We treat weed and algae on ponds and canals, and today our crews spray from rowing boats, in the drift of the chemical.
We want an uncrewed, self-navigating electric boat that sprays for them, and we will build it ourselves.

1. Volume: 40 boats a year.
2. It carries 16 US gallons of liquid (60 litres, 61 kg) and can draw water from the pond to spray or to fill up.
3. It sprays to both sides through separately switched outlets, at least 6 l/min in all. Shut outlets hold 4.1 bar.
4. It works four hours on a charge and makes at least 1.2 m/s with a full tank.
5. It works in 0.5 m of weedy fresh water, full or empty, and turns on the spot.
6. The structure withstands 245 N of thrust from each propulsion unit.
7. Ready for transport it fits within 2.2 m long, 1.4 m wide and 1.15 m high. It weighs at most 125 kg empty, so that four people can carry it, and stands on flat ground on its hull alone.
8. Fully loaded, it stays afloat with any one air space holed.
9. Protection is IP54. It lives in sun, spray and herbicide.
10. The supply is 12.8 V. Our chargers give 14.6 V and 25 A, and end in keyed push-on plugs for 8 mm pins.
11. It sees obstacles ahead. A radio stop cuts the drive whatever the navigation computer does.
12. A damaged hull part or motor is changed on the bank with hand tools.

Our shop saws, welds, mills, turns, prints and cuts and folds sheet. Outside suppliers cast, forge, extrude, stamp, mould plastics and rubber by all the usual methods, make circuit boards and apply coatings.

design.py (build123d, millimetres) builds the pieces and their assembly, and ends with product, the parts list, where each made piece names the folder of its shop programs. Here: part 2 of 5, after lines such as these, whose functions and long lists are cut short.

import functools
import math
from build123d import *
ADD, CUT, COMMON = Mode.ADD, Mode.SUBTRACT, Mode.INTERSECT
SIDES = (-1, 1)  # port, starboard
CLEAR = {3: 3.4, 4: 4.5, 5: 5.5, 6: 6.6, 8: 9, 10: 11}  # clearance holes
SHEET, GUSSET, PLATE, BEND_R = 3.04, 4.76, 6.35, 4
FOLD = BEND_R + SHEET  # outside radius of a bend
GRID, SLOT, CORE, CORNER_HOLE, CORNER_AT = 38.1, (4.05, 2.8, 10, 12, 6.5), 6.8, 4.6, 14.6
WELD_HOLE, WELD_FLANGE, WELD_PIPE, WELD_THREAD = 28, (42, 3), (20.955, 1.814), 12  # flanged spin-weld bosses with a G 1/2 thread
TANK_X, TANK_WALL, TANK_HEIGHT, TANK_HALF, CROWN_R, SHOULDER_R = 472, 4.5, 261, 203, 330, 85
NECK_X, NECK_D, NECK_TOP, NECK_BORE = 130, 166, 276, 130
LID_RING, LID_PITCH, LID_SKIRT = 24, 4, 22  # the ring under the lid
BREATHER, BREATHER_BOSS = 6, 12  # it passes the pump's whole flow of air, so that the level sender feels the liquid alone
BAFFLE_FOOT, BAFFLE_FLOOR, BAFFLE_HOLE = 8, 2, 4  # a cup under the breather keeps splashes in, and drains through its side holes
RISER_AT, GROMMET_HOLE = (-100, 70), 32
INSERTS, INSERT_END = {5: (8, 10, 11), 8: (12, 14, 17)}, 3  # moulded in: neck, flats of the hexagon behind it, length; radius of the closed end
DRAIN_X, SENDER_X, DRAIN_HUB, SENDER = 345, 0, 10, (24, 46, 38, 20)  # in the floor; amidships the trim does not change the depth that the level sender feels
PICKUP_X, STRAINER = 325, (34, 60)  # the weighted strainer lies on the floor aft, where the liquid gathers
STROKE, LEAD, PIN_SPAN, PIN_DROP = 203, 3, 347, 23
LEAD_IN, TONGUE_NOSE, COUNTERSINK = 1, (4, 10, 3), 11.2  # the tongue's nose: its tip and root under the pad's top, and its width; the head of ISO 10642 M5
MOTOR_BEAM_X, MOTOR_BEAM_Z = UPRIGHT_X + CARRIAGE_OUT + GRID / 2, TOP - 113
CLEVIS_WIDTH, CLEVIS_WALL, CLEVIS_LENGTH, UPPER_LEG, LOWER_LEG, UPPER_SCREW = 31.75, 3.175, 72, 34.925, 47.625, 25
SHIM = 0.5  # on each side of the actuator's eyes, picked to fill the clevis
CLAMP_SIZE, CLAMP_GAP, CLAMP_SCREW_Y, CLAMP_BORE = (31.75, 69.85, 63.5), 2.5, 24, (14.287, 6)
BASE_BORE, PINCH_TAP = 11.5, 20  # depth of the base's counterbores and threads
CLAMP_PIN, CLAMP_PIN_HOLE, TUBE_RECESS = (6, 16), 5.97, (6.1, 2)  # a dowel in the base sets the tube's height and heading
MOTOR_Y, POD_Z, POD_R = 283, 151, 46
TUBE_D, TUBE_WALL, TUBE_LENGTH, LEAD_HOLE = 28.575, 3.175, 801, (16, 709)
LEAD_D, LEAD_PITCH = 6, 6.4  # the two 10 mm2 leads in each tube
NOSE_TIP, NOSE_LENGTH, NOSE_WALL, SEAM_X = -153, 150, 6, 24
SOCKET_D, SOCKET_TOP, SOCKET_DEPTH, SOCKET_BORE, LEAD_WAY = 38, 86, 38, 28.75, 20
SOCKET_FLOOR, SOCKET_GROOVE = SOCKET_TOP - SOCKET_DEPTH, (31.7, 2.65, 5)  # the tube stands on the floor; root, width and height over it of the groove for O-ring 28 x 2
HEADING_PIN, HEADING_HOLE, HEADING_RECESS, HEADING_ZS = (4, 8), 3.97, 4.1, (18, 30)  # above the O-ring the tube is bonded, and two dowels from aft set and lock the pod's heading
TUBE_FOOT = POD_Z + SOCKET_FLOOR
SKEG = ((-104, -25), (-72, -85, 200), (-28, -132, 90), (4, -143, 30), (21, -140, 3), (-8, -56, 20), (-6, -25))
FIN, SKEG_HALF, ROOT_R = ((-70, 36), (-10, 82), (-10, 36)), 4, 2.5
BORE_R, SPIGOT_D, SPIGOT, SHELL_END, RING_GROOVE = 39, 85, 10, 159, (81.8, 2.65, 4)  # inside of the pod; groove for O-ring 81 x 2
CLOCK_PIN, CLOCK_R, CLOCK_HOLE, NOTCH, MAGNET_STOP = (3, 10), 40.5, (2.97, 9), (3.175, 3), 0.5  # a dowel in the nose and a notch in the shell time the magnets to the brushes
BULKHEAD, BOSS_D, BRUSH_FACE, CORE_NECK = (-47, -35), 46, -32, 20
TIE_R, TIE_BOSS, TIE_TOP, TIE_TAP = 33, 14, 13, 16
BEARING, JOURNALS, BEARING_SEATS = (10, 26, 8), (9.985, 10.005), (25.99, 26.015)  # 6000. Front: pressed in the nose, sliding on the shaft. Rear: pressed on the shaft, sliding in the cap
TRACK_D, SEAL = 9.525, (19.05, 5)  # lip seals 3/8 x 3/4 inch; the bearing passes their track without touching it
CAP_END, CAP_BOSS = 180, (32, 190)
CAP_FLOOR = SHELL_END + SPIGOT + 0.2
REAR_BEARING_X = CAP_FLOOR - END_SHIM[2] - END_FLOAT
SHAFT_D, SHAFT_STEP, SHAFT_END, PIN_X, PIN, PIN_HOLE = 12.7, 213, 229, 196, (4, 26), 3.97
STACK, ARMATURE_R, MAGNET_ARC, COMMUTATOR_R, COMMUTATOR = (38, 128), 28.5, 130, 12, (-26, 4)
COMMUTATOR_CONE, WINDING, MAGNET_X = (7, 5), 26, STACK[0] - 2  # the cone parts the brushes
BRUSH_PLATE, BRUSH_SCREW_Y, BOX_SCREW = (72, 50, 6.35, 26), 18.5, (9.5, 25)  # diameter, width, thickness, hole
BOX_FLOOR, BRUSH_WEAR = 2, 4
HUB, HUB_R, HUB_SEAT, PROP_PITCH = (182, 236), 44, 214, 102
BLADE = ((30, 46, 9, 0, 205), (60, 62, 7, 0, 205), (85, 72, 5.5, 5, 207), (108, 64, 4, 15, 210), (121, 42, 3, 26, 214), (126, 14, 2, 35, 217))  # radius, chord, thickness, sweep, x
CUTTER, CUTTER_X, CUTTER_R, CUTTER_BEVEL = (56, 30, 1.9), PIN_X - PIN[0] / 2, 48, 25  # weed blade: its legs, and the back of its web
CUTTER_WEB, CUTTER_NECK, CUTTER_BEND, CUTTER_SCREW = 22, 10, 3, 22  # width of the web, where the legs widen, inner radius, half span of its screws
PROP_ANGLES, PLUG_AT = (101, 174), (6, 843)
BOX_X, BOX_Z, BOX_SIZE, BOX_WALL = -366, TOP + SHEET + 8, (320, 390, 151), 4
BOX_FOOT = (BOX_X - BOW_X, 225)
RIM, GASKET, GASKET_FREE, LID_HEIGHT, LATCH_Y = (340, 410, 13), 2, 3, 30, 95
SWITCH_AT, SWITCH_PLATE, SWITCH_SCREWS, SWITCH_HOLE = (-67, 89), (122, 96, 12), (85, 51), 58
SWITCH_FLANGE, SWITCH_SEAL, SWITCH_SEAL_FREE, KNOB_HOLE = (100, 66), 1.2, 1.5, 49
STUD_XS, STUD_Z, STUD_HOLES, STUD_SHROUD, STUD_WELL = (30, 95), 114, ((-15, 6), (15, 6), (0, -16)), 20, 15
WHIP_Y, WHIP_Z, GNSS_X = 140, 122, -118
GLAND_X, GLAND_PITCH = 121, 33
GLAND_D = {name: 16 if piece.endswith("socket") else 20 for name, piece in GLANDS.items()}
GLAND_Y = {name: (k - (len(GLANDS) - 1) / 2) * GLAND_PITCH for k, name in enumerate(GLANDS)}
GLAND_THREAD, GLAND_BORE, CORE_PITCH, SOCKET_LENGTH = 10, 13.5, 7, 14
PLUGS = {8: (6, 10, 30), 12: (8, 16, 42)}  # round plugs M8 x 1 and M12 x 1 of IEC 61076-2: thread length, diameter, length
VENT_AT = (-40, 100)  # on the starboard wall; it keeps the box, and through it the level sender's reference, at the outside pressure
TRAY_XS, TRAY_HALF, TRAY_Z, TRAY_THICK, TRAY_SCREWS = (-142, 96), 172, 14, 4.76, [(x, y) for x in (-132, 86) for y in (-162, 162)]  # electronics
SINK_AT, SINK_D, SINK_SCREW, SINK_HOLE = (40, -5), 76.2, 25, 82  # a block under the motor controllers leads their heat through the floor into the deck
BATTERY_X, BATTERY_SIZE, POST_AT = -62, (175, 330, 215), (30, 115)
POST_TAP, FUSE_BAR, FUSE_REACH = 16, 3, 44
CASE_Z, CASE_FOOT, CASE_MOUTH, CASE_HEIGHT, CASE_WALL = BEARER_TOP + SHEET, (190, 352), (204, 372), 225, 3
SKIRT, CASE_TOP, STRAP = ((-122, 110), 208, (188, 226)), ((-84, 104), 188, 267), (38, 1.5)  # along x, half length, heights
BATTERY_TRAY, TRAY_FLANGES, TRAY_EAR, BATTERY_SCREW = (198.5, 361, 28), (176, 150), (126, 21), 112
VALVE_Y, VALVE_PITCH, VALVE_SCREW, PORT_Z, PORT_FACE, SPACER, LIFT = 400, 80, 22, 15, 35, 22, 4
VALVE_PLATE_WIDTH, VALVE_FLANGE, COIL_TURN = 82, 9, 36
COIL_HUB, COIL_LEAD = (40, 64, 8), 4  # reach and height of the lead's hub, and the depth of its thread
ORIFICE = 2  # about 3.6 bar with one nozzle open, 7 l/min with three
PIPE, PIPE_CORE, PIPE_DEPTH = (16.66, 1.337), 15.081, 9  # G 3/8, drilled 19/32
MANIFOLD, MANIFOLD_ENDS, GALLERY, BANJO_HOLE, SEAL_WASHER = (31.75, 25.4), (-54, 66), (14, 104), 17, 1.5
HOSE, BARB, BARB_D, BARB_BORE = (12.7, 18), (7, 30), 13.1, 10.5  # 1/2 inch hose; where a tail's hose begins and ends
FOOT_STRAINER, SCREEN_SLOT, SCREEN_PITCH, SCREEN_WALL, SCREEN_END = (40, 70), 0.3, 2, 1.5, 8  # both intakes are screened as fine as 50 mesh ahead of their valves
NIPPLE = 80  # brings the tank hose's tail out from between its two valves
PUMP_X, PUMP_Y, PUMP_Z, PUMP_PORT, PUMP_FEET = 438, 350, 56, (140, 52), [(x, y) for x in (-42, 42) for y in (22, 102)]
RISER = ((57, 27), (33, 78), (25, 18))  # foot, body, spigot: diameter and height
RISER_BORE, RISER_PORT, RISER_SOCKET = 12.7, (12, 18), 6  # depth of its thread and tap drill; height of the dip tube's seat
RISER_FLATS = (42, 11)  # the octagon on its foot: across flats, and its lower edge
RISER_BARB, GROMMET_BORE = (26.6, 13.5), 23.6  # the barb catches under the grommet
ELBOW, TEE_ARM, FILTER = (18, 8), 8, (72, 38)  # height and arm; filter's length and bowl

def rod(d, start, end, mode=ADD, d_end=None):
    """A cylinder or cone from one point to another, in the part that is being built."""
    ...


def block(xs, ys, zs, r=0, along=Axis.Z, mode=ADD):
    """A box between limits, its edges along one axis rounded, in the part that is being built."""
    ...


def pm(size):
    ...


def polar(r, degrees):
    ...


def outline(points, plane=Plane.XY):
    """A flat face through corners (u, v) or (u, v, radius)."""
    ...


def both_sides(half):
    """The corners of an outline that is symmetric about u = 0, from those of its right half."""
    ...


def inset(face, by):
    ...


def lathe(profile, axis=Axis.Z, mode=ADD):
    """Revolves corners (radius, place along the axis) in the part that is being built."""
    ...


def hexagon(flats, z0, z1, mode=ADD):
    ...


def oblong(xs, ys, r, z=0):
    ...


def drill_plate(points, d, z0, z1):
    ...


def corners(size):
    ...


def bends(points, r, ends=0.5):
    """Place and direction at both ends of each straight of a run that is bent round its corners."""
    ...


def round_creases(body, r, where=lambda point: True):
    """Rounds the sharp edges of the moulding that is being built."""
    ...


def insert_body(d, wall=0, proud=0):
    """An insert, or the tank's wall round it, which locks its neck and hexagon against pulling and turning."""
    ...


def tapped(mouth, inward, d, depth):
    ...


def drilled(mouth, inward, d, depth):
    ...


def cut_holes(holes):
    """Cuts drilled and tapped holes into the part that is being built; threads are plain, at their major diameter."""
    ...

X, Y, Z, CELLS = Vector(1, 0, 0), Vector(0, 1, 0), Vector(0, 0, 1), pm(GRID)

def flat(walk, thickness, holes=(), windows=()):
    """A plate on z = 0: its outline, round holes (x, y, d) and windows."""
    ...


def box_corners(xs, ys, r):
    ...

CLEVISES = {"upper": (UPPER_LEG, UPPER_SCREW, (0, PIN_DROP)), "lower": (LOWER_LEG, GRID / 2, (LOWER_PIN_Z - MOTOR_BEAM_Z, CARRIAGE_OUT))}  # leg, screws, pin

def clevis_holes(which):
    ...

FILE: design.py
def clevis(which):
    leg = CLEVISES[which][0]
    with BuildPart() as part:
        block(pm(CLEVIS_LENGTH), pm(CLEVIS_WIDTH), (0, leg))
        block(pm(CLEVIS_LENGTH), pm(CLEVIS_WIDTH - 2 * CLEVIS_WALL), (CLEVIS_WALL, leg), mode=CUT)
        cut_holes(clevis_holes(which))
    return part.part


def make_upper_clevis():
    return clevis("upper")


def make_lower_clevis():
    return clevis("lower")


CLAMP_HOLES, PINCH_HOLES = corners((2 * CLAMP_SCREW_Y, GRID)), [(y, 0) for y in pm(2 * CLAMP_SCREW_Y)]
CLAMP_PIN_X = TUBE_D / 2 - TUBE_RECESS[1] + 0.2  # the dowel's tip, from the tube's axis


def saddle():
    """The block of a tube clamp, in the part that is being built; x = 0 is the face at the gap."""
    thick, width, height = CLAMP_SIZE
    block((0, thick), pm(width), pm(height))
    rod(TUBE_D, (-CLAMP_GAP / 2, 0, -height), (-CLAMP_GAP / 2, 0, height), CUT)


def make_clamp_base():
    """Stays screwed to the motor beam when the tube is taken out."""
    thick = CLAMP_SIZE[0]
    with BuildPart() as part:
        saddle()
        cut_holes([drilled((0, y, z), X, d, depth) for y, z in CLAMP_HOLES for d, depth in ((CLEAR[8], thick), (CLAMP_BORE[0], BASE_BORE))])
        cut_holes([tapped((0, y, z), X, 8, PINCH_TAP) for y, z in PINCH_HOLES])
        cut_holes([*[drilled((0, y, z), X, CORE, thick) for y, z in PINCH_HOLES], drilled((0, 0, 0), X, CLAMP_PIN_HOLE, thick)])
    return part.part


def make_clamp_half():
    """Pinches the motor tube against the base."""
    thick = CLAMP_SIZE[0]
    with BuildPart() as part:
        saddle()
        cut_holes([drilled((thick, y, z), -X, d, depth) for y, z in PINCH_HOLES for d, depth in ((CLEAR[8], thick), CLAMP_BORE)])
    return part.part


# The actuator hangs from its upper pin, the origin of its parts
GEARBOX_FOOT, NUT_LENGTH, BARREL_END, EYE_WIDTH = -75, 28, -319, CLEVIS_WIDTH - 2 * (CLEVIS_WALL + SHIM)


def make_actuator_gearbox():
    with BuildPart() as part:
        block(pm(44), (-22, 64), (GEARBOX_FOOT, -36), 16)
        fillet(part.faces().sort_by(Axis.Z)[-1].edges(), 5)
        extrude(outline(both_sides([(15, -37), (10, 11, 9)]), Plane.YZ), EYE_WIDTH / 2, both=True)
        rod(6.2, (-20, 0, 0), (20, 0, 0), CUT)
        rod(8.1, (0, 0, GEARBOX_FOOT), (0, 0, GEARBOX_FOOT + 20), CUT)
        rod(12, (0, 64, -56), (0, 70, -56))
    return part.part


def make_actuator_motor():
    with BuildPart() as part:
        lathe([(0, GEARBOX_FOOT), (21, GEARBOX_FOOT), (21, GEARBOX_FOOT - 110, 4), (0, GEARBOX_FOOT - 110)], Axis((0, 42, 0), Z))
    return part.part


def make_actuator_barrel():
    with BuildPart() as part:
        block(pm(34), pm(40), (BARREL_END, GEARBOX_FOOT), 7)
        drill_plate([*corners((18, 40)), *corners((34, 24))], 2, BARREL_END, GEARBOX_FOOT)  # flutes
        block(pm(26.4), pm(26.4), (GEARBOX_FOOT - NUT_LENGTH - STROKE, GEARBOX_FOOT), 5, mode=CUT)
        rod(20.2, (0, 0, BARREL_END), (0, 0, GEARBOX_FOOT), CUT)
    return part.part


def make_actuator_rod():
    with BuildPart() as part:
        block(pm(26), pm(26), (GEARBOX_FOOT - NUT_LENGTH, GEARBOX_FOOT), 5)
        rod(20, (0, 0, GEARBOX_FOOT), (0, 0, 10 - PIN_SPAN))
        block(pm(20), pm(EYE_WIDTH), (-PIN_SPAN - 10, 14 - PIN_SPAN), 6, Axis.Y)
        rod(12.2, (0, 0, GEARBOX_FOOT), (0, 0, BARREL_END), CUT)
        rod(6.2, (0, -20, -PIN_SPAN), (0, 20, -PIN_SPAN), CUT)
    return part.part


def make_actuator_screw():
    with BuildPart() as part:
        rod(8, (0, 0, GEARBOX_FOOT + 19.9), (0, 0, GEARBOX_FOOT - 0.1))
        rod(12, (0, 0, GEARBOX_FOOT - 0.1), (0, 0, BARREL_END + 6))
    return part.part


# ---------------------------------------------------------------- motor pods


def ogive(length, r, end):
    """The half section of a round nose that runs on as a cylinder to x = end."""
    with BuildSketch() as half:
        with BuildLine():
            curve = EllipticalCenterArc((NOSE_TIP + NOSE_LENGTH, 0), length, r, start_angle=90, arc_size=90)
            Polyline(curve @ 1, (end, 0), (end, r), curve @ 0)
        make_face()
    return Plane.XY.rotated((90, 0, 0)) * half.face()


def nose_outside(end=SEAM_X, socket_top=SOCKET_TOP):
    with BuildPart() as part:
        revolve(ogive(NOSE_LENGTH, POD_R, end), Axis.X)
        lathe([(0, 20), (SOCKET_D / 2 + 2, 20), (SOCKET_D / 2, socket_top), (0, socket_top)])
        extrude(outline(SKEG, Plane.XZ), SKEG_HALF, both=True, taper=3)
        round_creases(part, ROOT_R, lambda p: p.X < end - 1 and abs(p.Y) > 0.1 and math.hypot(p.Y, p.Z) < POD_R + 0.1)
        extrude(outline(FIN, Plane.XZ), SKEG_HALF - 1, both=True, taper=3)
    return part.part


def nose_room(end=SEAM_X, face=BRUSH_FACE):
    """The cored inside: two chambers and the neck through the bulkhead between them"""
    with BuildPart() as part:
        revolve(ogive(NOSE_LENGTH - 1.5 * NOSE_WALL, POD_R - NOSE_WALL, 0), Axis.X)
        split(bisect_by=Plane((BULKHEAD[0], 0, 0), z_dir=-X))
        fillet(part.faces().filter_by(Axis.X).edges(), 4)
        lathe([(0, BULKHEAD[0] - 1), (CORE_NECK / 2, BULKHEAD[0] - 1), (CORE_NECK / 2, face), (BOSS_D / 2, face), (BOSS_D / 2, BULKHEAD[1], 2), (BORE_R, BULKHEAD[1], 4), (BORE_R, end), (0, end)], Axis.X)
        for s in SIDES:
            add(Solid.extrude(Plane.YZ.offset(BULKHEAD[1] - 1) * oblong(sorted((s * (TIE_R - TIE_BOSS / 2), s * 60)), pm(TIE_BOSS), TIE_BOSS / 2 - 0.5), (TIE_TOP + 1 - BULKHEAD[1], 0, 0)), mode=CUT)
    return part.part


def socket_room():
    """The tube's seat with its lead-in and O-ring groove, and the way of the leads through its floor"""
    r, (root, width, start) = SOCKET_BORE / 2, SOCKET_GROOVE
    low, high = SOCKET_FLOOR + start, SOCKET_FLOOR + start + width
    with BuildPart() as part:
        lathe([(0, 30), (LEAD_WAY / 2, 30), (LEAD_WAY / 2, SOCKET_FLOOR), (r, SOCKET_FLOOR), (r, low), (root / 2, low), (root / 2, high), (r, high), (r, SOCKET_TOP - LEAD_IN), (r + LEAD_IN, SOCKET_TOP), (0, SOCKET_TOP)])
    return part.part


def make_pod_nose():
    with BuildPart() as part:
        add(nose_outside())
        add(nose_room(), mode=CUT)
        rod(SPIGOT_D, (SEAM_X - SPIGOT - 0.2, 0, 0), (SEAM_X, 0, 0), CUT)
        rod(SPIGOT_D, (SEAM_X - 1, 0, 0), (SEAM_X, 0, 0), CUT, SPIGOT_D + 2)
        rod(BEARING_SEATS[0], (BRUSH_FACE - BEARING[2], 0, 0), (BRUSH_FACE, 0, 0), CUT)
        rod(BEARING_SEATS[0], (BRUSH_FACE - 0.5, 0, 0), (BRUSH_FACE, 0, 0), CUT, BEARING_SEATS[0] + 1)
        cut_holes([drilled((SEAM_X - SPIGOT - 0.2, CLOCK_R, 0), -X, *CLOCK_HOLE)])
        cut_holes([tapped((TIE_TOP, s * TIE_R, 0), -X, 6, TIE_TAP) for s in SIDES] + [tapped((BRUSH_FACE, s * BRUSH_SCREW_Y, 0), -X, 4, BRUSH_FACE - BULKHEAD[0] + 2) for s in SIDES])
        cut_holes([drilled((TIE_TOP, s * TIE_R, 0), -X, 5, TIE_TAP + 5) for s in SIDES])
        add(Rot(0, 0, 90) * socket_room(), mode=CUT)
        with BuildSketch(Plane.YZ.offset(SOCKET_D / 2 + 1)):
            with Locations(*[(0, SOCKET_FLOOR + z) for z in HEADING_ZS]):
                Circle(HEADING_HOLE / 2)
        extrude(amount=-HEADING_PIN[1], mode=CUT)
    return part.part


def shell_end():
    """Spigot with its lead-in and O-ring groove: (radius, distance from the shell's end)."""
    r, (root, width, start) = SPIGOT_D / 2 - 0.03, RING_GROOVE
    return [(r - 0.6, 0), (r, 1.5), (r, start), (root / 2, start), (root / 2, start + width), (r, start + width), (r, SPIGOT), (POD_R, SPIGOT)]


def make_pod_shell():
    """The steel tube that closes the magnets' field. They are bonded against its shoulder, in a jig that is keyed to the notch."""
    front, rear, neck = SEAM_X - SPIGOT, SHELL_END + SPIGOT, BORE_R - MAGNET_STOP
    with BuildPart() as part:
        lathe([(neck, front), *[(r, front + x) for r, x in shell_end()], *[(r, rear - x) for r, x in reversed(shell_end())], (BORE_R, rear), (BORE_R, MAGNET_X), (neck, MAGNET_X)], Axis.X)
        block((front, front + NOTCH[1]), (0, POD_R), pm(NOTCH[0]), mode=CUT)
    return part.part


SEAL_X = CAP_FLOOR + BEARING[2]
CAP_INSIDE = [(SPIGOT_D / 2 + 1, SHELL_END), (SPIGOT_D / 2, SHELL_END + 1), (SPIGOT_D / 2, CAP_FLOOR), (BEARING_SEATS[1] / 2 + 0.5, CAP_FLOOR), (BEARING_SEATS[1] / 2, CAP_FLOOR + 0.5),
              (BEARING_SEATS[1] / 2, SEAL_X), (SEAL[0] / 2, SEAL_X), (SEAL[0] / 2, SEAL_X + 2 * SEAL[1] + 0.5), (6, SEAL_X + 2 * SEAL[1] + 0.5)]
CAP_OUTSIDE = [(CAP_BOSS[0] / 2 - 1, CAP_BOSS[1]), (CAP_BOSS[0] / 2, CAP_BOSS[1] - 1), (CAP_BOSS[0] / 2, CAP_END), (POD_R - 1, CAP_END), (POD_R, CAP_END - 1)]


def make_rear_cap():
    with BuildPart() as part:
        lathe([*CAP_INSIDE, (6, CAP_BOSS[1]), *CAP_OUTSIDE, (POD_R, SHELL_END)], Axis.X)
        cut_holes([drilled((CAP_END, s * TIE_R, 0), -X, CLEAR[6], CAP_END - CAP_FLOOR) for s in SIDES])
    return part.part


SHAFT_START, SHOULDERS = BRUSH_FACE - BEARING[2], (BRUSH_FACE, REAR_BEARING_X)
REAR_JOURNAL = [(JOURNALS[1] / 2, SHOULDERS[1]), (JOURNALS[1] / 2, SHOULDERS[1] + BEARING[2]), (TRACK_D / 2, SHOULDERS[1] + BEARING[2] + 1), (TRACK_D / 2, SHAFT_STEP - 1)]


def make_propeller_shaft():
    """The armature's own shaft. One shoulder passes the thrust ahead to the front bearing, the other the thrust astern to the rear one"""
    j, r = JOURNALS[0] / 2, SHAFT_D / 2
    with BuildPart() as part:
        lathe([(0, SHAFT_START), (j - 0.5, SHAFT_START), (j, SHAFT_START + 0.5), (j, SHOULDERS[0]), (r, SHOULDERS[0]), (r, SHOULDERS[1]), *REAR_JOURNAL,
               (TRACK_D / 2 - 0.5, SHAFT_STEP), (4, SHAFT_STEP), (4, SHAFT_END - 1), (3, SHAFT_END), (0, SHAFT_END)], Axis.X)
        rod(PIN_HOLE, (PIN_X, -r, 0), (PIN_X, r, 0), CUT)
    return part.part


def make_armature():
    """Twelve-slot lamination stack"""
    with BuildPart() as part:
        with BuildSketch(Plane.YZ.offset(STACK[0])):
            Circle(ARMATURE_R)
            Circle(SHAFT_D / 2, mode=CUT)
            with PolarLocations(ARMATURE_R, 12):
                Rectangle(6, 2.5, mode=CUT)
        extrude(amount=STACK[1] - STACK[0])
    return part.part


def make_winding_head():
    with BuildPart() as part:
        lathe([(SHAFT_D / 2, 0), (24, 0), (26, 14, 6), (18, WINDING, 6), (SHAFT_D / 2, WINDING)], Axis.X)
    return part.part


def make_commutator():
    start, end = COMMUTATOR
    with BuildPart() as part:
        tip, cone = COMMUTATOR_CONE
        lathe([(SHAFT_D / 2, start - cone), (tip, start - cone), (COMMUTATOR_R, start), (COMMUTATOR_R, end), (15, end), (15, STACK[0] - WINDING), (SHAFT_D / 2, STACK[0] - WINDING)], Axis.X)
        with BuildSketch(Plane.YZ.offset(start)):
            with PolarLocations(COMMUTATOR_R, 12, 15):
                Rectangle(2, 0.7)
        extrude(amount=end - start, mode=CUT)
    return part.part


def make_magnet():
    with BuildPart() as part:
        with BuildSketch(Plane.YZ.offset(MAGNET_X)):
            Circle(BORE_R - 0.05)
            Circle(ARMATURE_R + 0.8, mode=CUT)
            Polygon((0, 0), polar(100, 90 - MAGNET_ARC / 2), (0, 100), polar(100, 90 + MAGNET_ARC / 2), align=None, mode=COMMON)
        extrude(amount=STACK[1] + STACK[0] - 2 * MAGNET_X)
    return part.part


BOX_SCREWS = corners((2 * BOX_SCREW[0], 2 * BOX_SCREW[1]))


def make_brush_plate():
    """Carries the brush boxes"""
    d, width, thick, hole = BRUSH_PLATE
    with BuildPart() as part:
        with BuildSketch():
            Circle(d / 2)
            Rectangle(width, d + 2, mode=COMMON)
            Circle(hole / 2, mode=CUT)
            with Locations(*[(s * BRUSH_SCREW_Y, 0) for s in SIDES]):
                Circle(CLEAR[4] / 2, mode=CUT)
            with Locations(*BOX_SCREWS):
                Circle(3 / 2, mode=CUT)
        extrude(amount=thick)
    return part.part


def make_brush_box():
    """A slot in its roof stops the brush's lug, so that the brush stays within reach of the commutator's cone."""
    with BuildPart() as part:
        block(pm(27), (BOX_SCREW[1] - 4, BOX_SCREW[1] + 4), (0, BOX_FLOOR))
        block(pm(12), (COMMUTATOR_R + 2, 35), (0, BOX_FLOOR + 11))
        block(pm(10.2), (0, 34), (BOX_FLOOR - 0.1, BOX_FLOOR + 10.1), mode=CUT)
        block(pm(3.4), (22 - BRUSH_WEAR, 32), (BOX_FLOOR + 10, BOX_FLOOR + 11), mode=CUT)
        drill_plate([(s * BOX_SCREW[0], BOX_SCREW[1]) for s in SIDES], CLEAR[3], 0, BOX_FLOOR)
    return part.part


def make_brush():
    top = BOX_FLOOR + 10
    with BuildPart() as part:
        block(pm(10), (10, 26), (BOX_FLOOR, top))
        block(pm(3), (22, 25), (top, top + 1))
        lathe([(0, 0), (COMMUTATOR_R, 0), (COMMUTATOR_R, top - 1), (COMMUTATOR_R + 1, top), (0, top)], mode=CUT)
    return part.part


def ring(bore, outside, length):
    """A plain sleeve, washer or fitted coil spring, from z = 0 upward."""
    with BuildPart() as part:
        with BuildSketch():
            Circle(outside / 2)
            if bore:
                Circle(bore / 2, mode=CUT)
        extrude(amount=length)
    return part.part


def make_bearing_outer_ring():
    with BuildPart() as part:
        lathe([(7.6, 0.3), (10.5, 0.3), (10.5, 0), (BEARING[1] / 2, 0), (BEARING[1] / 2, BEARING[2]), (10.5, BEARING[2]), (10.5, BEARING[2] - 0.3), (7.6, BEARING[2] - 0.3)])
    return part.part


def make_lip_seal():
    lip, outside = TRACK_D / 2 - 0.2, SEAL[0] / 2 + 0.2
    with BuildPart() as part:
        lathe([(lip, 0), (outside, 0), (outside, SEAL[1]), (8, SEAL[1]), (8, 1.5), (6, 1.5), (6, 4), (lip, 4)])
    return part.part


def make_o_ring(bore, cord=2):
    with BuildPart() as part:
        Torus((bore + cord) / 2, cord / 2)
    return part.part


def blade_section(r, chord, thick, sweep, x):
    """A lens at the pitch angle of its radius; the leading edge points to -Y."""
    angle = math.degrees(math.atan(PROP_PITCH / (2 * math.pi * r)))
    shape = [(chord / 2, 0.6), (chord / 4, 0.8 * thick), (0, thick), (-chord / 4, 0.8 * thick), (-chord / 2, 0.6)]
    back = [Vector(thick / 2 - h, c + sweep).rotate(Axis.Z, -angle) + Vector(x, 0, r) for c, h in shape]
    face = [Vector(thick / 2 + 0.6, c + sweep).rotate(Axis.Z, -angle) + Vector(x, 0, r) for c in (-chord / 2, chord / 2)]
    return Wire([Edge.make_spline(back), *Wire.make_polygon([back[-1], *face, back[0]], close=False).edges()])


def make_propeller():
    """Ten inches by four, two swept blades. Ribs in the hub carry their roots; the weed blade lies in a channel across it"""
    blade, web = Solid.make_loft([blade_section(*row) for row in BLADE]), CUTTER_X - CUTTER[2]
    with BuildSketch() as cores:
        Circle(HUB_R - 6)
        Circle(17, mode=CUT)
        for angle, rib in ((0, 11), (55, 4), (90, 6), (125, 4)):
            Rectangle(2 * HUB_R, rib, rotation=angle, mode=CUT)
    with BuildPart() as part:
        lathe([(0, HUB[0]), (HUB_R, HUB[0]), (HUB_R - 2, HUB[1], 7), (0, HUB[1])], Axis.X)
        add([blade, blade.rotate(Axis.X, 180)])
        rod(2 * HUB_R - 8, (HUB[0], 0, 0), (web, 0, 0), CUT)
        extrude(Plane.YZ.offset(web) * cores.sketch, HUB[1] - 6 - web, dir=X, mode=CUT)
        block((HUB[0], CUTTER_X), pm(2 * CUTTER_R), pm(CUTTER_WEB + 0.3), mode=CUT)
        rod(TRACK_D + 0.2, (HUB[0], 0, 0), (HUB[1], 0, 0), CUT)
        rod(26, (HUB_SEAT, 0, 0), (HUB[1], 0, 0), CUT)
        block((HUB[0], PIN_X + PIN[0] / 2), pm(PIN[1] + 2), pm(PIN[0] + 0.3), mode=CUT)
        cut_holes([drilled((CUTTER_X, s * CUTTER_SCREW, 0), X, 3.4, 14) for s in SIDES])
    return part.part


CUTTER_HOLES = [(y, 0, 4.5) for y in pm(2 * CUTTER_SCREW)]
CUTTER_WINDOW = box_corners(pm(PIN[1] + 2), pm(TRACK_D + 0.5), 2)  # passes shaft and drive pin
CUTTER_LAND = 0.2

def make_weed_blade():
    """One bent strap that turns with the hub. Its two legs sweep the gap behind the pod, and both their long edges cut."""
    length, width, thick = CUTTER
    out, tip, bevel = CUTTER_R + thick, CUTTER_X - length, (thick - CUTTER_LAND) / math.tan(math.radians(CUTTER_BEVEL))
    half = [(out, CUTTER_X, CUTTER_BEND + thick), (out, tip), (CUTTER_R, tip), (CUTTER_R, CUTTER_X - thick, CUTTER_BEND)]
    edges = [(CUTTER_R + CUTTER_LAND, -width / 2), (out, bevel - width / 2), (out, width / 2 - bevel), (CUTTER_R + CUTTER_LAND, width / 2)]
    with BuildPart() as part:
        extrude(outline(both_sides(half), Plane.YX), width / 2, both=True)
        extrude(outline(both_sides(edges), Plane.YZ), CUTTER_X, dir=X, mode=COMMON)
        for s in SIDES:
            block((CUTTER_X - CUTTER_NECK, CUTTER_X), pm(2 * out), (s * CUTTER_WEB / 2, s * width), mode=CUT)
        extrude(outline(CUTTER_WINDOW, Plane.YZ), CUTTER_X, dir=X, mode=CUT)
        cut_holes([drilled((CUTTER_X, y, z), -X, d, thick) for y, z, d in CUTTER_HOLES])
    return part.part


def make_motor_tube():
    """Its recesses are blind, so that its wall stays closed under water."""
    r = TUBE_D / 2
    with BuildPart() as part:
        lathe([(r - TUBE_WALL, 0), (r - LEAD_IN, 0), (r, LEAD_IN), (r, TUBE_LENGTH - LEAD_IN), (r - LEAD_IN, TUBE_LENGTH), (r - TUBE_WALL, TUBE_LENGTH)])
        rod(LEAD_HOLE[0], (0, 0, LEAD_HOLE[1]), (0, -TUBE_D, LEAD_HOLE[1]), CUT)
        cut_holes([drilled((-r, 0, MOTOR_BEAM_Z - TUBE_FOOT), X, *TUBE_RECESS), *[drilled((r, 0, z), -X, HEADING_RECESS, TUBE_RECESS[1]) for z in HEADING_ZS]])
    return part.part


def make_lead_grommet():
    """Guards the leads in the tube's hole, and is filled with sealant round them; its origin is on the tube's axis."""
    r, hole = TUBE_D / 2, LEAD_HOLE[0]
    with BuildPart() as part:
        rod(hole + 4, (0, 0, 0), (0, -TUBE_D, 0))
        rod(TUBE_D, (0, 0, -hole), (0, 0, hole), CUT)
        rod(hole + 0.8, (0, 0, 0), (0, -TUBE_D, 0))
        add(Pos(0, 0, -hole) * ring(2 * (r - TUBE_WALL), 2 * r + 3, 2 * hole), mode=COMMON)
        with BuildSketch(Plane.XZ):
            SlotCenterToCenter(LEAD_PITCH, LEAD_D + 0.4)
        extrude(amount=TUBE_D, mode=CUT)
    return part.part


def make_tube_cap():
    with BuildPart() as part:
        grip = TUBE_D / 2 - 0.4
        lathe([(grip, -78), (16.5, -78), (17.5, 2, 6), (0, 7), (0, 0), (grip, 0)])
    return part.part


def make_plug(upper):
    """One half of an XT90 pair; they meet at z = 0."""
    with BuildPart() as part:
        block(pm(22), pm(11), (0, 20 if upper else -34), 3)
    return part.part


def make_cable_tie():
    """Round the motor tube and its plug."""
    r, x = TUBE_D / 2, PLUG_AT[0]
    inside = [(-r, r, r - 0.01), (-r, -0.4 * r, 10), (x - 11.6, -r - 11, 3), (x + 11, -r - 11, 3), (x + 11, -r, 3), (r, r, r - 0.01)]
    with BuildPart() as part:
        extrude(inset(outline(inside), -1.2), 4.8, dir=Z)
        extrude(outline(inside), 4.8, mode=CUT)
    return part.part


# ---------------------------------------------------------------- spray system


def make_blind_insert(d):
    with BuildPart() as part:
        add(insert_body(d))
        rod(d, (0, 0, 0), (0, 0, 2 - INSERTS[d][2]), CUT)
    return part.part


def make_level_sender():
    """Feels the head of liquid over the tank's floor; its cable leaves along +X"""
    r, (across, length, outlet, reach) = WELD_PIPE[0] / 2, SENDER
    with BuildPart() as part:
        lathe([(0, -WELD_THREAD), (r - 1, -WELD_THREAD), (r, 1 - WELD_THREAD), (r, 0), (across / 2, 0), (across / 2, length, 2), (0, length)])
        hexagon(27, 0, 8)
        rod(9, (0, 0, outlet), (reach, 0, outlet))
    return part.part


def make_lid_ring():
    with BuildPart() as part:
        r = NECK_BORE / 2
        lathe([(r - 4, -6), (r, -6), (r, 0), (NECK_D / 2, 0), (NECK_D / 2, LID_RING), (r + 3, LID_RING), (r - 4, 2)])
    return part.part


def make_tank_lid():
    """Its origin lies on the ring's rim."""
    with BuildPart() as part:
        lathe([(NECK_D / 2, -LID_SKIRT), (92, -LID_SKIRT), (92, 6, 5), (76, 8), (50, 21, 90), (0, 25), (0, 21), (49, 17, 86), (NECK_BORE / 2 + 3, 6), (NECK_BORE / 2 + 3, 0), (NECK_D / 2, 0)])
        with BuildSketch(Plane.XY.offset(-LID_SKIRT)):
            with PolarLocations(92, 16):
                RectangleRounded(5, 7, 2)
        extrude(amount=LID_SKIRT + 2)
        rod(BREATHER_BOSS, (0, 0, BAFFLE_FOOT), (0, 0, 25.5))
        rod(BREATHER, (0, 0, BAFFLE_FOOT + BAFFLE_FLOOR), (0, 0, 26), CUT)
        cut_holes([drilled((0, 0, BAFFLE_FOOT + BAFFLE_FLOOR + BAFFLE_HOLE / 2), (*polar(1, 90 * k), 0), BAFFLE_HOLE, BREATHER_BOSS) for k in range(4)])
    return part.part


def make_grommet():
    with BuildPart() as part:
        r, hole = GROMMET_BORE / 2, GROMMET_HOLE / 2
        lathe([(r, 2), (hole + 6, 2), (hole + 6, 0), (hole, 0), (hole, -TANK_WALL - 0.5), (hole + 1, -TANK_WALL - 0.5), (hole - 1, -11), (r, -11)])
    return part.part


def make_riser():
    """Takes the tank hose above and the dip tube below; its foot stands on z = 0."""
    _, (_, top), (_, deep) = RISER
    with BuildPart() as part:
        lathe([(0, -deep), *riser_outside(), (0, top)])
        with BuildSketch(Plane.XY.offset(RISER_FLATS[1])):
            Circle(RISER[0][0] / 2)
            RegularPolygon(RISER_FLATS[0] / 2, 8, major_radius=False, rotation=22.5, mode=CUT)
        extrude(amount=top, mode=CUT)
        for d, depth in ((PIPE[0], RISER_PORT[0]), (PIPE_CORE, RISER_PORT[1]), (RISER_BORE, top + deep)):
            rod(d, (0, 0, top), (0, 0, top - depth), CUT)
        rod(HOSE[1] + 0.1, (0, 0, -deep), (0, 0, RISER_SOCKET), CUT)
    return part.part


def riser_outside():
    (foot, foot_top), (body, top), (spigot, deep) = RISER
    barb, catch = RISER_BARB
    return [(spigot / 2 - 1, -deep), (barb / 2, -catch - 1), (barb / 2, -catch), (spigot / 2, -catch), (spigot / 2, 0), (foot / 2, 0),
            (foot / 2, 9), (foot / 2 - 6, RISER_FLATS[1]), (foot / 2 - 6, foot_top - 3), (body / 2, foot_top), (body / 2, top - 2), (body / 2 - 2, top)]


def screen_slots(length, openings, plane):
    """Cuts a row of slots along the plane's normal into the strainer that is being built; openings are the faces of one of them."""
    slots = [Solid.extrude(face, (0, 0, SCREEN_SLOT)) for face in openings]
    add([plane * Pos(0, 0, z) * slot for z in range(SCREEN_END, length - SCREEN_END + 1, SCREEN_PITCH) for slot in slots], mode=CUT)


def make_tank_strainer():
    """Its weight lays it on the floor, slots down; its tail points to -X"""
    across, length = STRAINER
    r = across / 2
    with BuildPart() as part:
        lathe([(0, 0), (r, 0, 2), (r, length, 4), (0, length)], Axis.X)
        tail((0, 0, 0), -X)
        rod(BARB_BORE, (-BARB[1], 0, 0), (SCREEN_END, 0, 0), CUT)
        rod(across - 2 * SCREEN_WALL, (5, 0, 0), (length - 5, 0, 0), CUT)
        screen_slots(length, [oblong(sorted((s * 1.5, s * across)), (-across, -2), 0) for s in SIDES], Plane.YZ)
    return part.part


SEAT_Z, SEAT_R, VALVE_WAY, COIL_ZS, VALVE_TOP = 22, 7, 11, (45, 91), SPACER + VALVE_FLANGE


def make_valve_body():
    """Brass body, bonnet and core tube; the liquid comes in from -Y."""
    with BuildPart() as part:
        extrude(outline([polar(27 / math.sqrt(3), 60 * k) for k in range(6)], Plane.XZ.shift_origin((0, 0, PORT_Z))), PORT_FACE, both=True)
        rod(38, (0, 0, 4), (0, 0, SPACER))
        for z in (SPACER, VALVE_TOP - 4):
            block(pm(58), pm(58), (z, z + 4), 8)
        block(pm(55), pm(55), (SPACER, VALVE_TOP), 7)
        lathe([(0, VALVE_TOP), (19, VALVE_TOP), (18, 40, 4), (11, 41), (11, COIL_ZS[0]), (7, COIL_ZS[0]), (7, COIL_ZS[1] + 4), (0, COIL_ZS[1] + 4)])
        lathe([(0, 7), (SEAT_R, 7), (SEAT_R, SEAT_Z), (SEAT_R + 1.5, SEAT_Z), (SEAT_R + 2.5, 19), (17, 19), (17, 29), (5.7, 29), (5.7, 62 + LIFT), (0, 62 + LIFT)], mode=CUT)
        cut_holes([drilled((0, s * PORT_FACE, PORT_Z), Y * -s, PIPE[0], PIPE_DEPTH + 4) for s in SIDES])
        rod(VALVE_WAY, (0, -25, PORT_Z - 1), (0, -14, SEAT_Z + 1), CUT)
        rod(VALVE_WAY, (0, 0, 12.4), (0, 24, 12.4), CUT)
        drill_plate(corners((2 * VALVE_SCREW,) * 2), CLEAR[4], SPACER, VALVE_TOP)
    return part.part


def make_valve_plunger():
    with BuildPart() as part:
        rod(2 * SEAT_R + 6, (0, 0, SEAT_Z), (0, 0, SEAT_Z + 2.5))
        rod(11.2, (0, 0, SEAT_Z), (0, 0, 62))
        rod(6.4, (0, 0, 47), (0, 0, 62), CUT)
    return part.part


def make_valve_coil():
    with BuildPart() as part:
        block(pm(54), pm(50), COIL_ZS, 15)
        fillet(part.faces().sort_by(Axis.Z)[-1].edges(), 3)
        rod(24, (0, 0, COIL_HUB[1]), (-COIL_HUB[0], 0, COIL_HUB[1]))
        cut_holes([drilled((-COIL_HUB[0], 0, COIL_HUB[1]), X, 16, COIL_HUB[2])])
        rod(14, (0, 0, COIL_ZS[0]), (0, 0, COIL_ZS[1]), CUT)
    return part.part


def make_coil_gland():
    with BuildPart() as part:
        lathe([(0, 1 - COIL_HUB[2]), (8, 1 - COIL_HUB[2]), (8, 0), (8.5, 0), (8.5, 9, 3), (0, 9)])
        hexagon(22, 0, 4)
        drill_plate([(0, 0)], COIL_LEAD, -COIL_HUB[2], 9)
    return part.part


def make_valve_cap():
    with BuildPart() as part:
        lathe([(7, 0), (10, 0), (9.5, 7, 2), (0, 7), (0, 4), (7, 4)])
    return part.part


def make_outlet_nozzle():
    with BuildPart() as part:
        lathe([(ORIFICE / 2, -PIPE_DEPTH), (PIPE[0] / 2, -PIPE_DEPTH), (PIPE[0] / 2, 0), (13, 0), (13, 4, 1), (8, 4), (5.5, -6), (ORIFICE / 2, -6)])
    return part.part


def manifold_holes():
    thick, pipe = MANIFOLD[0], {"tap": PIPE[0], "pitch": PIPE[1]}
    return [*[drilled((x, -thick / 2, 0), Y, BANJO_HOLE, thick) for x in pm(VALVE_PITCH)], drilled((MANIFOLD_ENDS[1], 0, 0), -X, *GALLERY),
            {**drilled((0, -thick / 2, 0), Y, PIPE_CORE, thick), **pipe}, {**drilled((MANIFOLD_ENDS[1], 0, 0), -X, PIPE_CORE, PIPE_DEPTH + 2.5), **pipe}]


def make_manifold():
    """Joins two valves; one port at its end and one through its middle"""
    with BuildPart() as part:
        block(MANIFOLD_ENDS, pm(MANIFOLD[0]), pm(MANIFOLD[1]))
        cut_holes(manifold_holes())
    return part.part


BANJO_GRIP = MANIFOLD[0] + 2 * SEAL_WASHER


def make_banjo_bolt():
    with BuildPart() as part:
        r, end = PIPE[0] / 2, -BANJO_GRIP - PIPE_DEPTH
        lathe([(0, 0), (r, 0), (r, -5), (7, -7), (7, -28), (r, -30), (r, end), (5, end), (5, -7), (0, -7)])
        hexagon(22, 0, 7)
        for way, z in zip((X, Y), pm(9)):
            rod(8, way * -10 + Z * (z - BANJO_GRIP / 2), way * 10 + Z * (z - BANJO_GRIP / 2), CUT)
    return part.part


def make_port_plug():
    with BuildPart() as part:
        lathe([(0, -8), (PIPE[0] / 2, -8), (PIPE[0] / 2, 0), (11, 0), (11, 3), (0, 3)])
        hexagon(8, -3, 3, CUT)
    return part.part


def tail(start, way):
    """A hose tail, in the fitting that is being built."""
    rod(BARB_D, start, Vector(start) + way * BARB[1])
    rod(HOSE[1], start, Vector(start) + way * BARB[0])


def make_hose_tail():
    with BuildPart() as part:
        rod(PIPE[0], (0, 0, 0), (0, 0, -PIPE_DEPTH))
        hexagon(19, 0, 6)
        tail((0, 0, 0), Z)
        rod(BARB_BORE, (0, 0, -PIPE_DEPTH), (0, 0, BARB[1]), CUT)
    return part.part


def make_hose_elbow():
    with BuildPart() as part:
        rod(PIPE[0], (0, 0, 0), (0, 0, -PIPE_DEPTH))
        hexagon(21, 0, 7)
        lathe([(0, 7), (10, 7), (10, ELBOW[0] + 11, 7), (0, ELBOW[0] + 11)])
        rod(HOSE[1], (0, 0, ELBOW[0]), (ELBOW[1], 0, ELBOW[0]))
        tail((ELBOW[1], 0, ELBOW[0]), X)
        rod(BARB_BORE + 0.5, (0, 0, -PIPE_DEPTH), (0, 0, ELBOW[0] + 6), CUT)
        rod(BARB_BORE, (0, 0, ELBOW[0]), (ELBOW[1] + BARB[1], 0, ELBOW[0]), CUT)
    return part.part


def make_hose_tee():
    with BuildPart() as part:
        block(pm(20), pm(20), pm(20), 0.8)
        for way in (Y, -Y, -X):
            tail(way * TEE_ARM, way)
        rod(BARB_BORE, Y * -(TEE_ARM + BARB[1]), Y * (TEE_ARM + BARB[1]), CUT)
        rod(BARB_BORE - 0.2, (0, 0, 0), X * -(TEE_ARM + BARB[1]), CUT)
    return part.part


def make_foot_valve():
    """Slotted strainer on the lake intake, with a check valve in its neck"""
    across, length = FOOT_STRAINER
    r = across / 2
    with BuildPart() as part:
        lathe([(0, 0), (r, 0, 4), (r, -length, 4), (0, -length)])
        tail((0, 0, 0), Z)
        lathe([(0, BARB[1]), (BARB_BORE / 2, BARB[1]), (BARB_BORE / 2, -5), (r - SCREEN_WALL, -5), (r - SCREEN_WALL, 4 - length), (0, 4 - length)], mode=CUT)
        screen_slots(length, [oblong((2, across), (2, across), 0).rotate(Axis.Z, 90 * k) for k in range(4)], Plane.XY.offset(-length))
    return part.part


def make_extension_nipple():
    with BuildPart() as part:
        rod(PIPE[0], (0, 0, 0), (0, 0, -PIPE_DEPTH))
        rod(21, (0, 0, 0), (0, 0, NIPPLE))
        hexagon(22, NIPPLE - 10, NIPPLE)
        rod(VALVE_WAY, (0, 0, -PIPE_DEPTH), (0, 0, NIPPLE), CUT)
        rod(PIPE[0], (0, 0, NIPPLE - PIPE_DEPTH - 3), (0, 0, NIPPLE), CUT)
    return part.part


def make_hose_clamp():
    """The head of its screw points to +Y."""
    worm = Vector(HOSE[1] / 2 + 3.8, 0, 0)
    with BuildPart() as part:
        rod(HOSE[1] + 1.4, (0, 0, -4), (0, 0, 4))
        rod(7.5, worm - Y * 7, worm + Y * 9)
        extrude(outline([polar(7 / math.sqrt(3), 60 * k) for k in range(6)], Plane(worm + Y * 9, x_dir=Z, z_dir=Y)), 5)
        block([worm.X + x for x in pm(1.2)], (12.5, 14), pm(10), mode=CUT)
        rod(HOSE[1], (0, 0, -4), (0, 0, 4), CUT)
    return part.part


def make_hose(points, bend):
    run = bends(points, bend, BARB[1] - BARB[0] + 2)
    with BuildPart() as part:
        with BuildLine():
            for k, ((a, way), (b, _)) in enumerate(zip(run, run[1:])):
                TangentArc(a, b, tangent=way) if k % 2 else Line(a, b)
        with BuildSketch(Plane(run[0][0], z_dir=run[0][1])):
            Circle(HOSE[1] / 2)
            Circle(HOSE[0] / 2, mode=CUT)
        sweep()
    return part.part


# The pump's parts have their origin on its plate, under the motor's end
PUMP_AXIS, PUMP_JOINT = Axis((0, 0, PUMP_Z), Y), 108


def make_pump_motor():
    with BuildPart() as part:
        lathe([(0, -2), (17, -2), (18, 0), (37, 0, 5), (37, PUMP_JOINT), (0, PUMP_JOINT)], PUMP_AXIS)
        for x in pm(54):
            rod(8, (x, -2.5, PUMP_Z), (x, 0, PUMP_Z))  # heads of its through-bolts
        for angle in (90, 225, 315):
            (u0, v0), (u1, v1) = polar(16, angle), polar(31, angle)
            rod(3, (u0, 0, PUMP_Z + v0), (u1, 0, PUMP_Z + v1))  # ribs of its end shield
        block(pm(104), (10, 114), (6, 9), 10)
        block(pm(50), (14, PUMP_JOINT - 4), (9, 30))
        for x, y in PUMP_FEET:
            rod(19, (x, y, 0), (x, y, 16))
        drill_plate(PUMP_FEET, CLEAR[5], 0, 16)
        lathe([(0, 4), (4.05, 4), (4.05, 14), (24, 14), (24, 92), (4.05, 92), (4.05, PUMP_JOINT), (0, PUMP_JOINT)], PUMP_AXIS, CUT)
    return part.part


def make_pump_rotor():
    """Armature, shaft and wobble plate."""
    with BuildPart() as part:
        lathe([(0, 4.1), (4, 4.1), (4, 14.1), (23, 14.1), (23, 91.9), (4, 91.9), (4, PUMP_JOINT + 9), (0, PUMP_JOINT + 9)], PUMP_AXIS)
        rod(44, (0, PUMP_JOINT + 7, PUMP_Z - 0.2), (0, PUMP_JOINT + 12, PUMP_Z + 0.2))
    return part.part


def make_pump_head():
    y, reach = PUMP_PORT
    with BuildPart() as part:
        lathe([(0, PUMP_JOINT), (38, PUMP_JOINT), (45, PUMP_JOINT + 14), (45, y + 18, 6), (30, y + 24), (0, y + 24)], PUMP_AXIS)
        for angle in (90, 210, 330):
            u, v = polar(47, angle)
            rod(14, (u, PUMP_JOINT + 10, PUMP_Z + v), (u, y + 14, PUMP_Z + v))
            rod(8, (u, y + 14, PUMP_Z + v), (u, y + 17, PUMP_Z + v))  # screw head
        for angle in (30, 60, 120, 150):
            u, v = polar(43, angle)
            rod(7, (u, PUMP_JOINT + 6, PUMP_Z + v), (u, y + 8, PUMP_Z + v))  # ribs
        block(pm(48), (y + 20, y + 58), (PUMP_Z - 12, PUMP_Z + 42), 14, Axis.Y)
        rod(26, (-reach, y, PUMP_Z), (reach, y, PUMP_Z))
        rod(54, (0, PUMP_JOINT, PUMP_Z), (0, PUMP_JOINT + 17, PUMP_Z), CUT)
        rod(12, (-reach, y, PUMP_Z), (reach, y, PUMP_Z), CUT)
        cut_holes([drilled((s * reach, y, PUMP_Z), X * -s, PIPE[0], PIPE_DEPTH + 3) for s in SIDES])
    return part.part


def make_filter_body():
    with BuildPart() as part:
        rod(PIPE[0], (-PIPE_DEPTH, 0, 0), (0, 0, 0))
        rod(25, (0, 0, 0), (FILTER[0], 0, 0))
        rod(44, (FILTER[1], 0, -6), (FILTER[1], 0, 16))
        rod(12, (-PIPE_DEPTH, 0, 0), (FILTER[0], 0, 0), CUT)
        rod(PIPE[0], (FILTER[0] - PIPE_DEPTH - 3, 0, 0), (FILTER[0], 0, 0), CUT)
        rod(18, (FILTER[1], 0, 0), (FILTER[1], 0, 16), CUT)
    return part.part


def make_filter_bowl():
    with BuildPart() as part:
        lathe([(16, 16), (22, 16), (22, 24), (19, 25), (17.7, 46), (20.5, 47), (20.5, 50, 1), (0, 50), (0, 47.5), (15, 47.5)], Axis((FILTER[1], 0, 0), Z))
        for k in range(8):
            x, y = polar(21.5, 45 * k)
            rod(4, (FILTER[1] + x, y, 16), (FILTER[1] + x, y, 24))  # grip ribs
    return part.part


# ---------------------------------------------------------------- battery


POST_TOPS = [Vector(POST_AT[0], s * POST_AT[1], BATTERY_SIZE[2]) for s in SIDES]  # plus, minus


def make_battery():
    with BuildPart() as part:
        block(pm(BATTERY_SIZE[0]), pm(BATTERY_SIZE[1]), (0, BATTERY_SIZE[2] - 8), 8)
        for s in SIDES:
            rod(22, (POST_AT[0], s * POST_AT[1], 0), (POST_AT[0], s * POST_AT[1], BATTERY_SIZE[2]))
        cut_holes([tapped(top, -Z, 8, POST_TAP) for top in POST_TOPS])
    return part.part


def make_fuse_holder():
    """Sits on the battery's plus post"""
    with BuildPart() as part:
        block((-FUSE_REACH, 11), pm(22), (0, FUSE_BAR), 4)
        block((-FUSE_REACH, -20), pm(22), (FUSE_BAR, 23), 4)
        drill_plate([(0, 0)], CLEAR[8], 0, FUSE_BAR)
    return part.part


def make_battery_box():
    with BuildPart() as part:
        for by, mode in ((0, ADD), (CASE_WALL, CUT)):
            loft([oblong(pm(size[0] - 2 * by), pm(size[1] - 2 * by), 14 - by, z) for size, z in ((CASE_FOOT, by), (CASE_MOUTH, CASE_HEIGHT))], mode=mode)
        fillet(part.faces().sort_by(Axis.Z)[0].edges(), 4)
        for s in SIDES:
            block((-CASE_MOUTH[0], -80), [s * POST_AT[1] + y for y in pm(26)], (CASE_HEIGHT - 34, CASE_HEIGHT + 20), 10, Axis.X, CUT)
    return part.part


def case_lid_plan(xs, half, by, z):
    """Its ends come to a shallow point."""
    x0, x1, h = xs[0] + by, xs[1] - by, half - by
    return outline([(x0, 6 - h, 9 - by), (0, -h), (x1, 6 - h, 9 - by), (x1, h - 6, 9 - by), (0, h), (x0, h - 6, 9 - by)], Plane.XY.offset(z))


def make_battery_lid():
    (skirt_xs, skirt_half, (hem, eaves)), (top_xs, top_half, top) = SKIRT, CASE_TOP
    with BuildPart() as part:
        loft([case_lid_plan(skirt_xs, skirt_half, 0, hem), case_lid_plan(skirt_xs, skirt_half, 0, eaves), case_lid_plan(top_xs, top_half, 0, top)], ruled=True)
        block(pm(300), pm(STRAP[0] + 14), (top - 8, top + 1), mode=CUT)
        extrude(outline([(top_xs[0], top - 9), (top_xs[1], top - 9), (top_xs[1], top - 7), (10, top + 6, 500), (top_xs[0], top - 7)], Plane.XZ), STRAP[0] / 2 + 3, both=True)
        for s in SIDES:
            block((-52, 66), (s * 52, s * 168), (top, top + 1.5), 6)
            for y in (80, 110, 140):
                block((-32, 48), [s * y + v for v in pm(12)], (top + 1.5, top + 3), 4)  # ribs
            for y in (72, 160):
                block((top_xs[0] - 4, top_xs[0] + 16), (s * y, s * (y + 14)), (top - 9, top + 2), 3)
        loft([case_lid_plan(skirt_xs, skirt_half, CASE_WALL, hem), case_lid_plan(skirt_xs, skirt_half, CASE_WALL, eaves - 1), case_lid_plan(top_xs, top_half, CASE_WALL, top - 11)], ruled=True, mode=CUT)
        for s in SIDES:
            block(pm(120), (s * (CASE_MOUTH[1] / 2 - 8), s * (skirt_half - 5)), (CASE_HEIGHT, CASE_HEIGHT + 4))
    return part.part


def make_battery_strap():
    (skirt_xs, _, (hem, eaves)), (top_xs, _, top), t = SKIRT, CASE_TOP, STRAP[1]
    x, rim = BATTERY_TRAY[0] / 2, BATTERY_TRAY[2] - SHEET
    inside = outline([(-x, -SHEET, FOLD), (x, -SHEET, FOLD), (x, rim), (skirt_xs[1], hem), (skirt_xs[1], eaves), (top_xs[1] + 1.2, top - 7), (10, top + 6.1, 500),
                      (top_xs[0] - 7.5, top - 7.9), (skirt_xs[0], eaves), (skirt_xs[0], hem), (-x, rim)], Plane.XZ)
    with BuildPart() as part:
        extrude(inset(inside, -t), STRAP[0] / 2, both=True)
        extrude(inside, STRAP[0] / 2, both=True, mode=CUT)
    return part.part


# ---------------------------------------------------------------- control box

WALL_X, WALL_Y = BOX_SIZE[0] / 2, BOX_SIZE[1] / 2
SWITCH_BOLTS = [(SWITCH_AT[0] + x, SWITCH_AT[1] + z) for x, z in corners(SWITCH_SCREWS)]
STUD_SCREWS = [(x + u, STUD_Z + v) for x in STUD_XS for u, v in STUD_HOLES]
BOX_FEET = corners((2 * BOX_FOOT[0], 2 * BOX_FOOT[1]))


def make_control_box():
    """A stock enclosure with mounting feet, ordered with its openings."""
    height = BOX_SIZE[2]
    with BuildPart() as part:
        block(pm(BOX_SIZE[0]), pm(BOX_SIZE[1]), (0, height), 20)
        fillet(part.faces().sort_by(Axis.Z)[0].edges(), 5)
        block(pm(RIM[0]), pm(RIM[1]), (height - RIM[2], height), 26)
        for x, y in BOX_FEET:
            block([x * 1.08 + dx for dx in pm(38)], (y * 0.79, y * 1.1), (-8, 0), 5)
        block(pm(BOX_SIZE[0] - 2 * BOX_WALL), pm(BOX_SIZE[1] - 2 * BOX_WALL), (BOX_WALL, height), 16, mode=CUT)
        for x, y in TRAY_SCREWS:
            rod(14, (x, y, BOX_WALL), (x, y, TRAY_Z))
        drill_plate(TRAY_SCREWS, 5, BOX_WALL, TRAY_Z)
        drill_plate(BOX_FEET, CLEAR[8], -8, 0)
        drill_plate([SINK_AT], SINK_HOLE, 0, BOX_WALL)
        port = [(*SWITCH_AT, KNOB_HOLE), *[(*p, CLEAR[5]) for p in SWITCH_BOLTS], *[(x, STUD_Z, 16) for x in STUD_XS], *[(*p, CLEAR[4]) for p in STUD_SCREWS]]
        cut_holes([drilled((x, -WALL_Y, z), Y, d, BOX_WALL) for x, z, d in port])
        cut_holes([drilled((WALL_X, s * WHIP_Y, WHIP_Z), -X, 6.5, BOX_WALL) for s in SIDES] + [drilled((GLAND_X, GLAND_Y[name], 0), Z, d + 0.3, BOX_WALL) for name, d in GLAND_D.items()])
        cut_holes([drilled((VENT_AT[0], WALL_Y, VENT_AT[1]), -Y, 12.3, BOX_WALL)])
    return part.part


def make_box_gasket():
    with BuildPart() as part:
        block(pm(RIM[0] - 6), pm(RIM[1] - 6), (GASKET - GASKET_FREE, GASKET), 23)
        block(pm(RIM[0] - 24), pm(RIM[1] - 24), (GASKET - GASKET_FREE, GASKET), 14, mode=CUT)
    return part.part


def make_box_lid():
    with BuildPart() as part:
        block(pm(RIM[0] - 8), pm(RIM[1] - 8), (0, LID_HEIGHT), 26)
        fillet(part.faces().sort_by(Axis.Z)[-1].edges(), 14)
        block(pm(RIM[0] + 2), pm(RIM[1] + 2), (0, 6), 27)
        add(Solid.extrude(oblong(pm(RIM[0] - 24), pm(RIM[1] - 24), 18), (0, 0, LID_HEIGHT - BOX_WALL)), mode=CUT)
        drill_plate([(GNSS_X, 0)], 12.3, 0, LID_HEIGHT)
    return part.part


def make_latch():
    """A draw latch across the rim; its origin is on the rim's top edge."""
    with BuildPart() as part:
        low, high = -RIM[2], GASKET + 6
        walk = [(-10, low - 30), (-7.5, low - 30), (-7.5, low - 8), (4, low - 4), (4, high + 2), (-3.5, high + 2), (-3.5, high), (1.2, high), (1.2, low), (-10, low)]
        extrude(outline(walk, Plane.XZ), 11, both=True)
        block((4, 7), pm(16), (low - 22, 0))
    return part.part


def make_switch_plate():
    return flat(box_corners(pm(SWITCH_PLATE[0]), pm(SWITCH_PLATE[1]), SWITCH_PLATE[2]), SHEET, [(0, 0, SWITCH_HOLE)] + [(*p, CLEAR[5]) for p in corners(SWITCH_SCREWS)])


def make_switch_gasket():
    return flat(box_corners(pm(SWITCH_FLANGE[0]), pm(SWITCH_FLANGE[1]), 8), SWITCH_SEAL_FREE, [(0, 0, KNOB_HOLE)] + [(*p, 5) for p in corners(SWITCH_SCREWS)])


def make_switch_body():
    """Its flange bears on the gasket at z = 0."""
    with BuildPart() as part:
        block(pm(SWITCH_FLANGE[0]), pm(SWITCH_FLANGE[1]), (-10, 0), 8)
        block(pm(64), pm(62), (-36, -10), 10)
        for s in SIDES:
            rod(10, (s * 19, 0, -36), (s * 19, 0, -54))
        drill_plate(corners(SWITCH_SCREWS), 5, -10, 0)
        lathe([(0, -16), (10.1, -16), (10.1, -12), (7.05, -12), (7.05, 0), (0, 0)], mode=CUT)
    return part.part


def make_switch_knob():
    with BuildPart() as part:
        lathe([(0, -15.9), (10, -15.9), (10, -12), (7, -12), (7, 0), (24, 0), (24, 12, 3), (0, 13)])
        extrude(outline([(0, -24, 1.5), (8, 0, 20), (6, 23, 4), (-6, 23, 4), (-8, 0, 20)], Plane.XY.offset(10)), 17)
    return part.part


def make_stud_insulator(key):
    """The charger's plug, 14.8 across, goes into its well and latches in the groove; a key at another angle for each pole keeps the two apart."""
    well = STUD_WELL / 2
    with BuildPart() as part:
        lathe([(4, -BOX_WALL - 6), (8, -BOX_WALL - 6), (8, 0), (23, 0), (23, 5, 2), (11, 6), (10, STUD_SHROUD), (well + 0.5, STUD_SHROUD), (well, STUD_SHROUD - 1), (well, 6), (4, 6)])
        block(pm(22), (12, 23), (0, 5), 2)
        add(Pos(0, 0, 9) * ring(STUD_WELL - 1, STUD_WELL + 1.2, 2), mode=CUT)  # latch groove
        rod(2, (*polar(well + 0.2, key), 6), (*polar(well + 0.2, key), STUD_SHROUD - 2))  # key
        drill_plate(STUD_HOLES, CLEAR[4], 0, 6)
        drill_plate(STUD_HOLES, 8, 4, 20)
    return part.part


def make_stud():
    """A plain contact pin outside, below the shroud's rim, and a terminal inside the box."""
    with BuildPart() as part:
        lathe([(0, -28), (4, -28), (4, STUD_SHROUD - 2, 2.5), (0, STUD_SHROUD - 2)])
    return part.part


def make_whip():
    """An SMA elbow antenna; its socket passes the wall along -X."""
    with BuildPart() as part:
        rod(6.35, (-BOX_WALL - 6, 0, 0), (0, 0, 0))
        rod(11, (0, 0, 0), (22, 0, 0))
        lathe([(0, -6), (5.8, -6), (5.8, 24), (4, 28), (3, 128, 2), (0, 128)], Axis((22, 0, 0), Z))
    return part.part


def make_gnss_antenna():
    with BuildPart() as part:
        lathe([(0, -BOX_WALL - 10), (6, -BOX_WALL - 10), (6, 0), (34, 0), (35, 9, 4), (20, 15, 60), (0, 16)])
    return part.part


def make_gland(bore, cores=1):
    """Its insert closes round one cable, or round each of two cores"""
    with BuildPart() as part:
        lathe([(0, -GLAND_THREAD), (10, -GLAND_THREAD), (10, 4), (12.5, 6), (12.5, 22, 4), (GLAND_BORE / 2, 25), (0, 25)])
        hexagon(24, 0, 4)
        drill_plate([(0, y) for y in (pm(CORE_PITCH) if cores == 2 else [0])], bore, -GLAND_THREAD, 25)
        drill_plate([(0, 0)], GLAND_BORE, -GLAND_THREAD, 10)
    return part.part


def make_panel_socket():
    """M12 x 1 of IEC 61076-2, with flying leads behind; its contacts and its key are inside"""
    with BuildPart() as part:
        lathe([(0, -GLAND_THREAD), (8, -GLAND_THREAD), (8, SOCKET_LENGTH - 0.5), (7.5, SOCKET_LENGTH), (0, SOCKET_LENGTH)])
        hexagon(20, 0, 4)
        rod(12, (0, 0, SOCKET_LENGTH), (0, 0, SOCKET_LENGTH - PLUGS[12][0] - 1), CUT)
    return part.part


def make_round_plug(d):
    depth, across, length = PLUGS[d]
    r = across / 2
    with BuildPart() as part:
        lathe([(0, -depth), (d / 2 - 0.5, -depth), (d / 2, 0.5 - depth), (d / 2, 0), (r, 0), (r, d), (r - 0.5, d), (r - 0.5, length - 8), (r - 2.5, length), (0, length)])
    return part.part
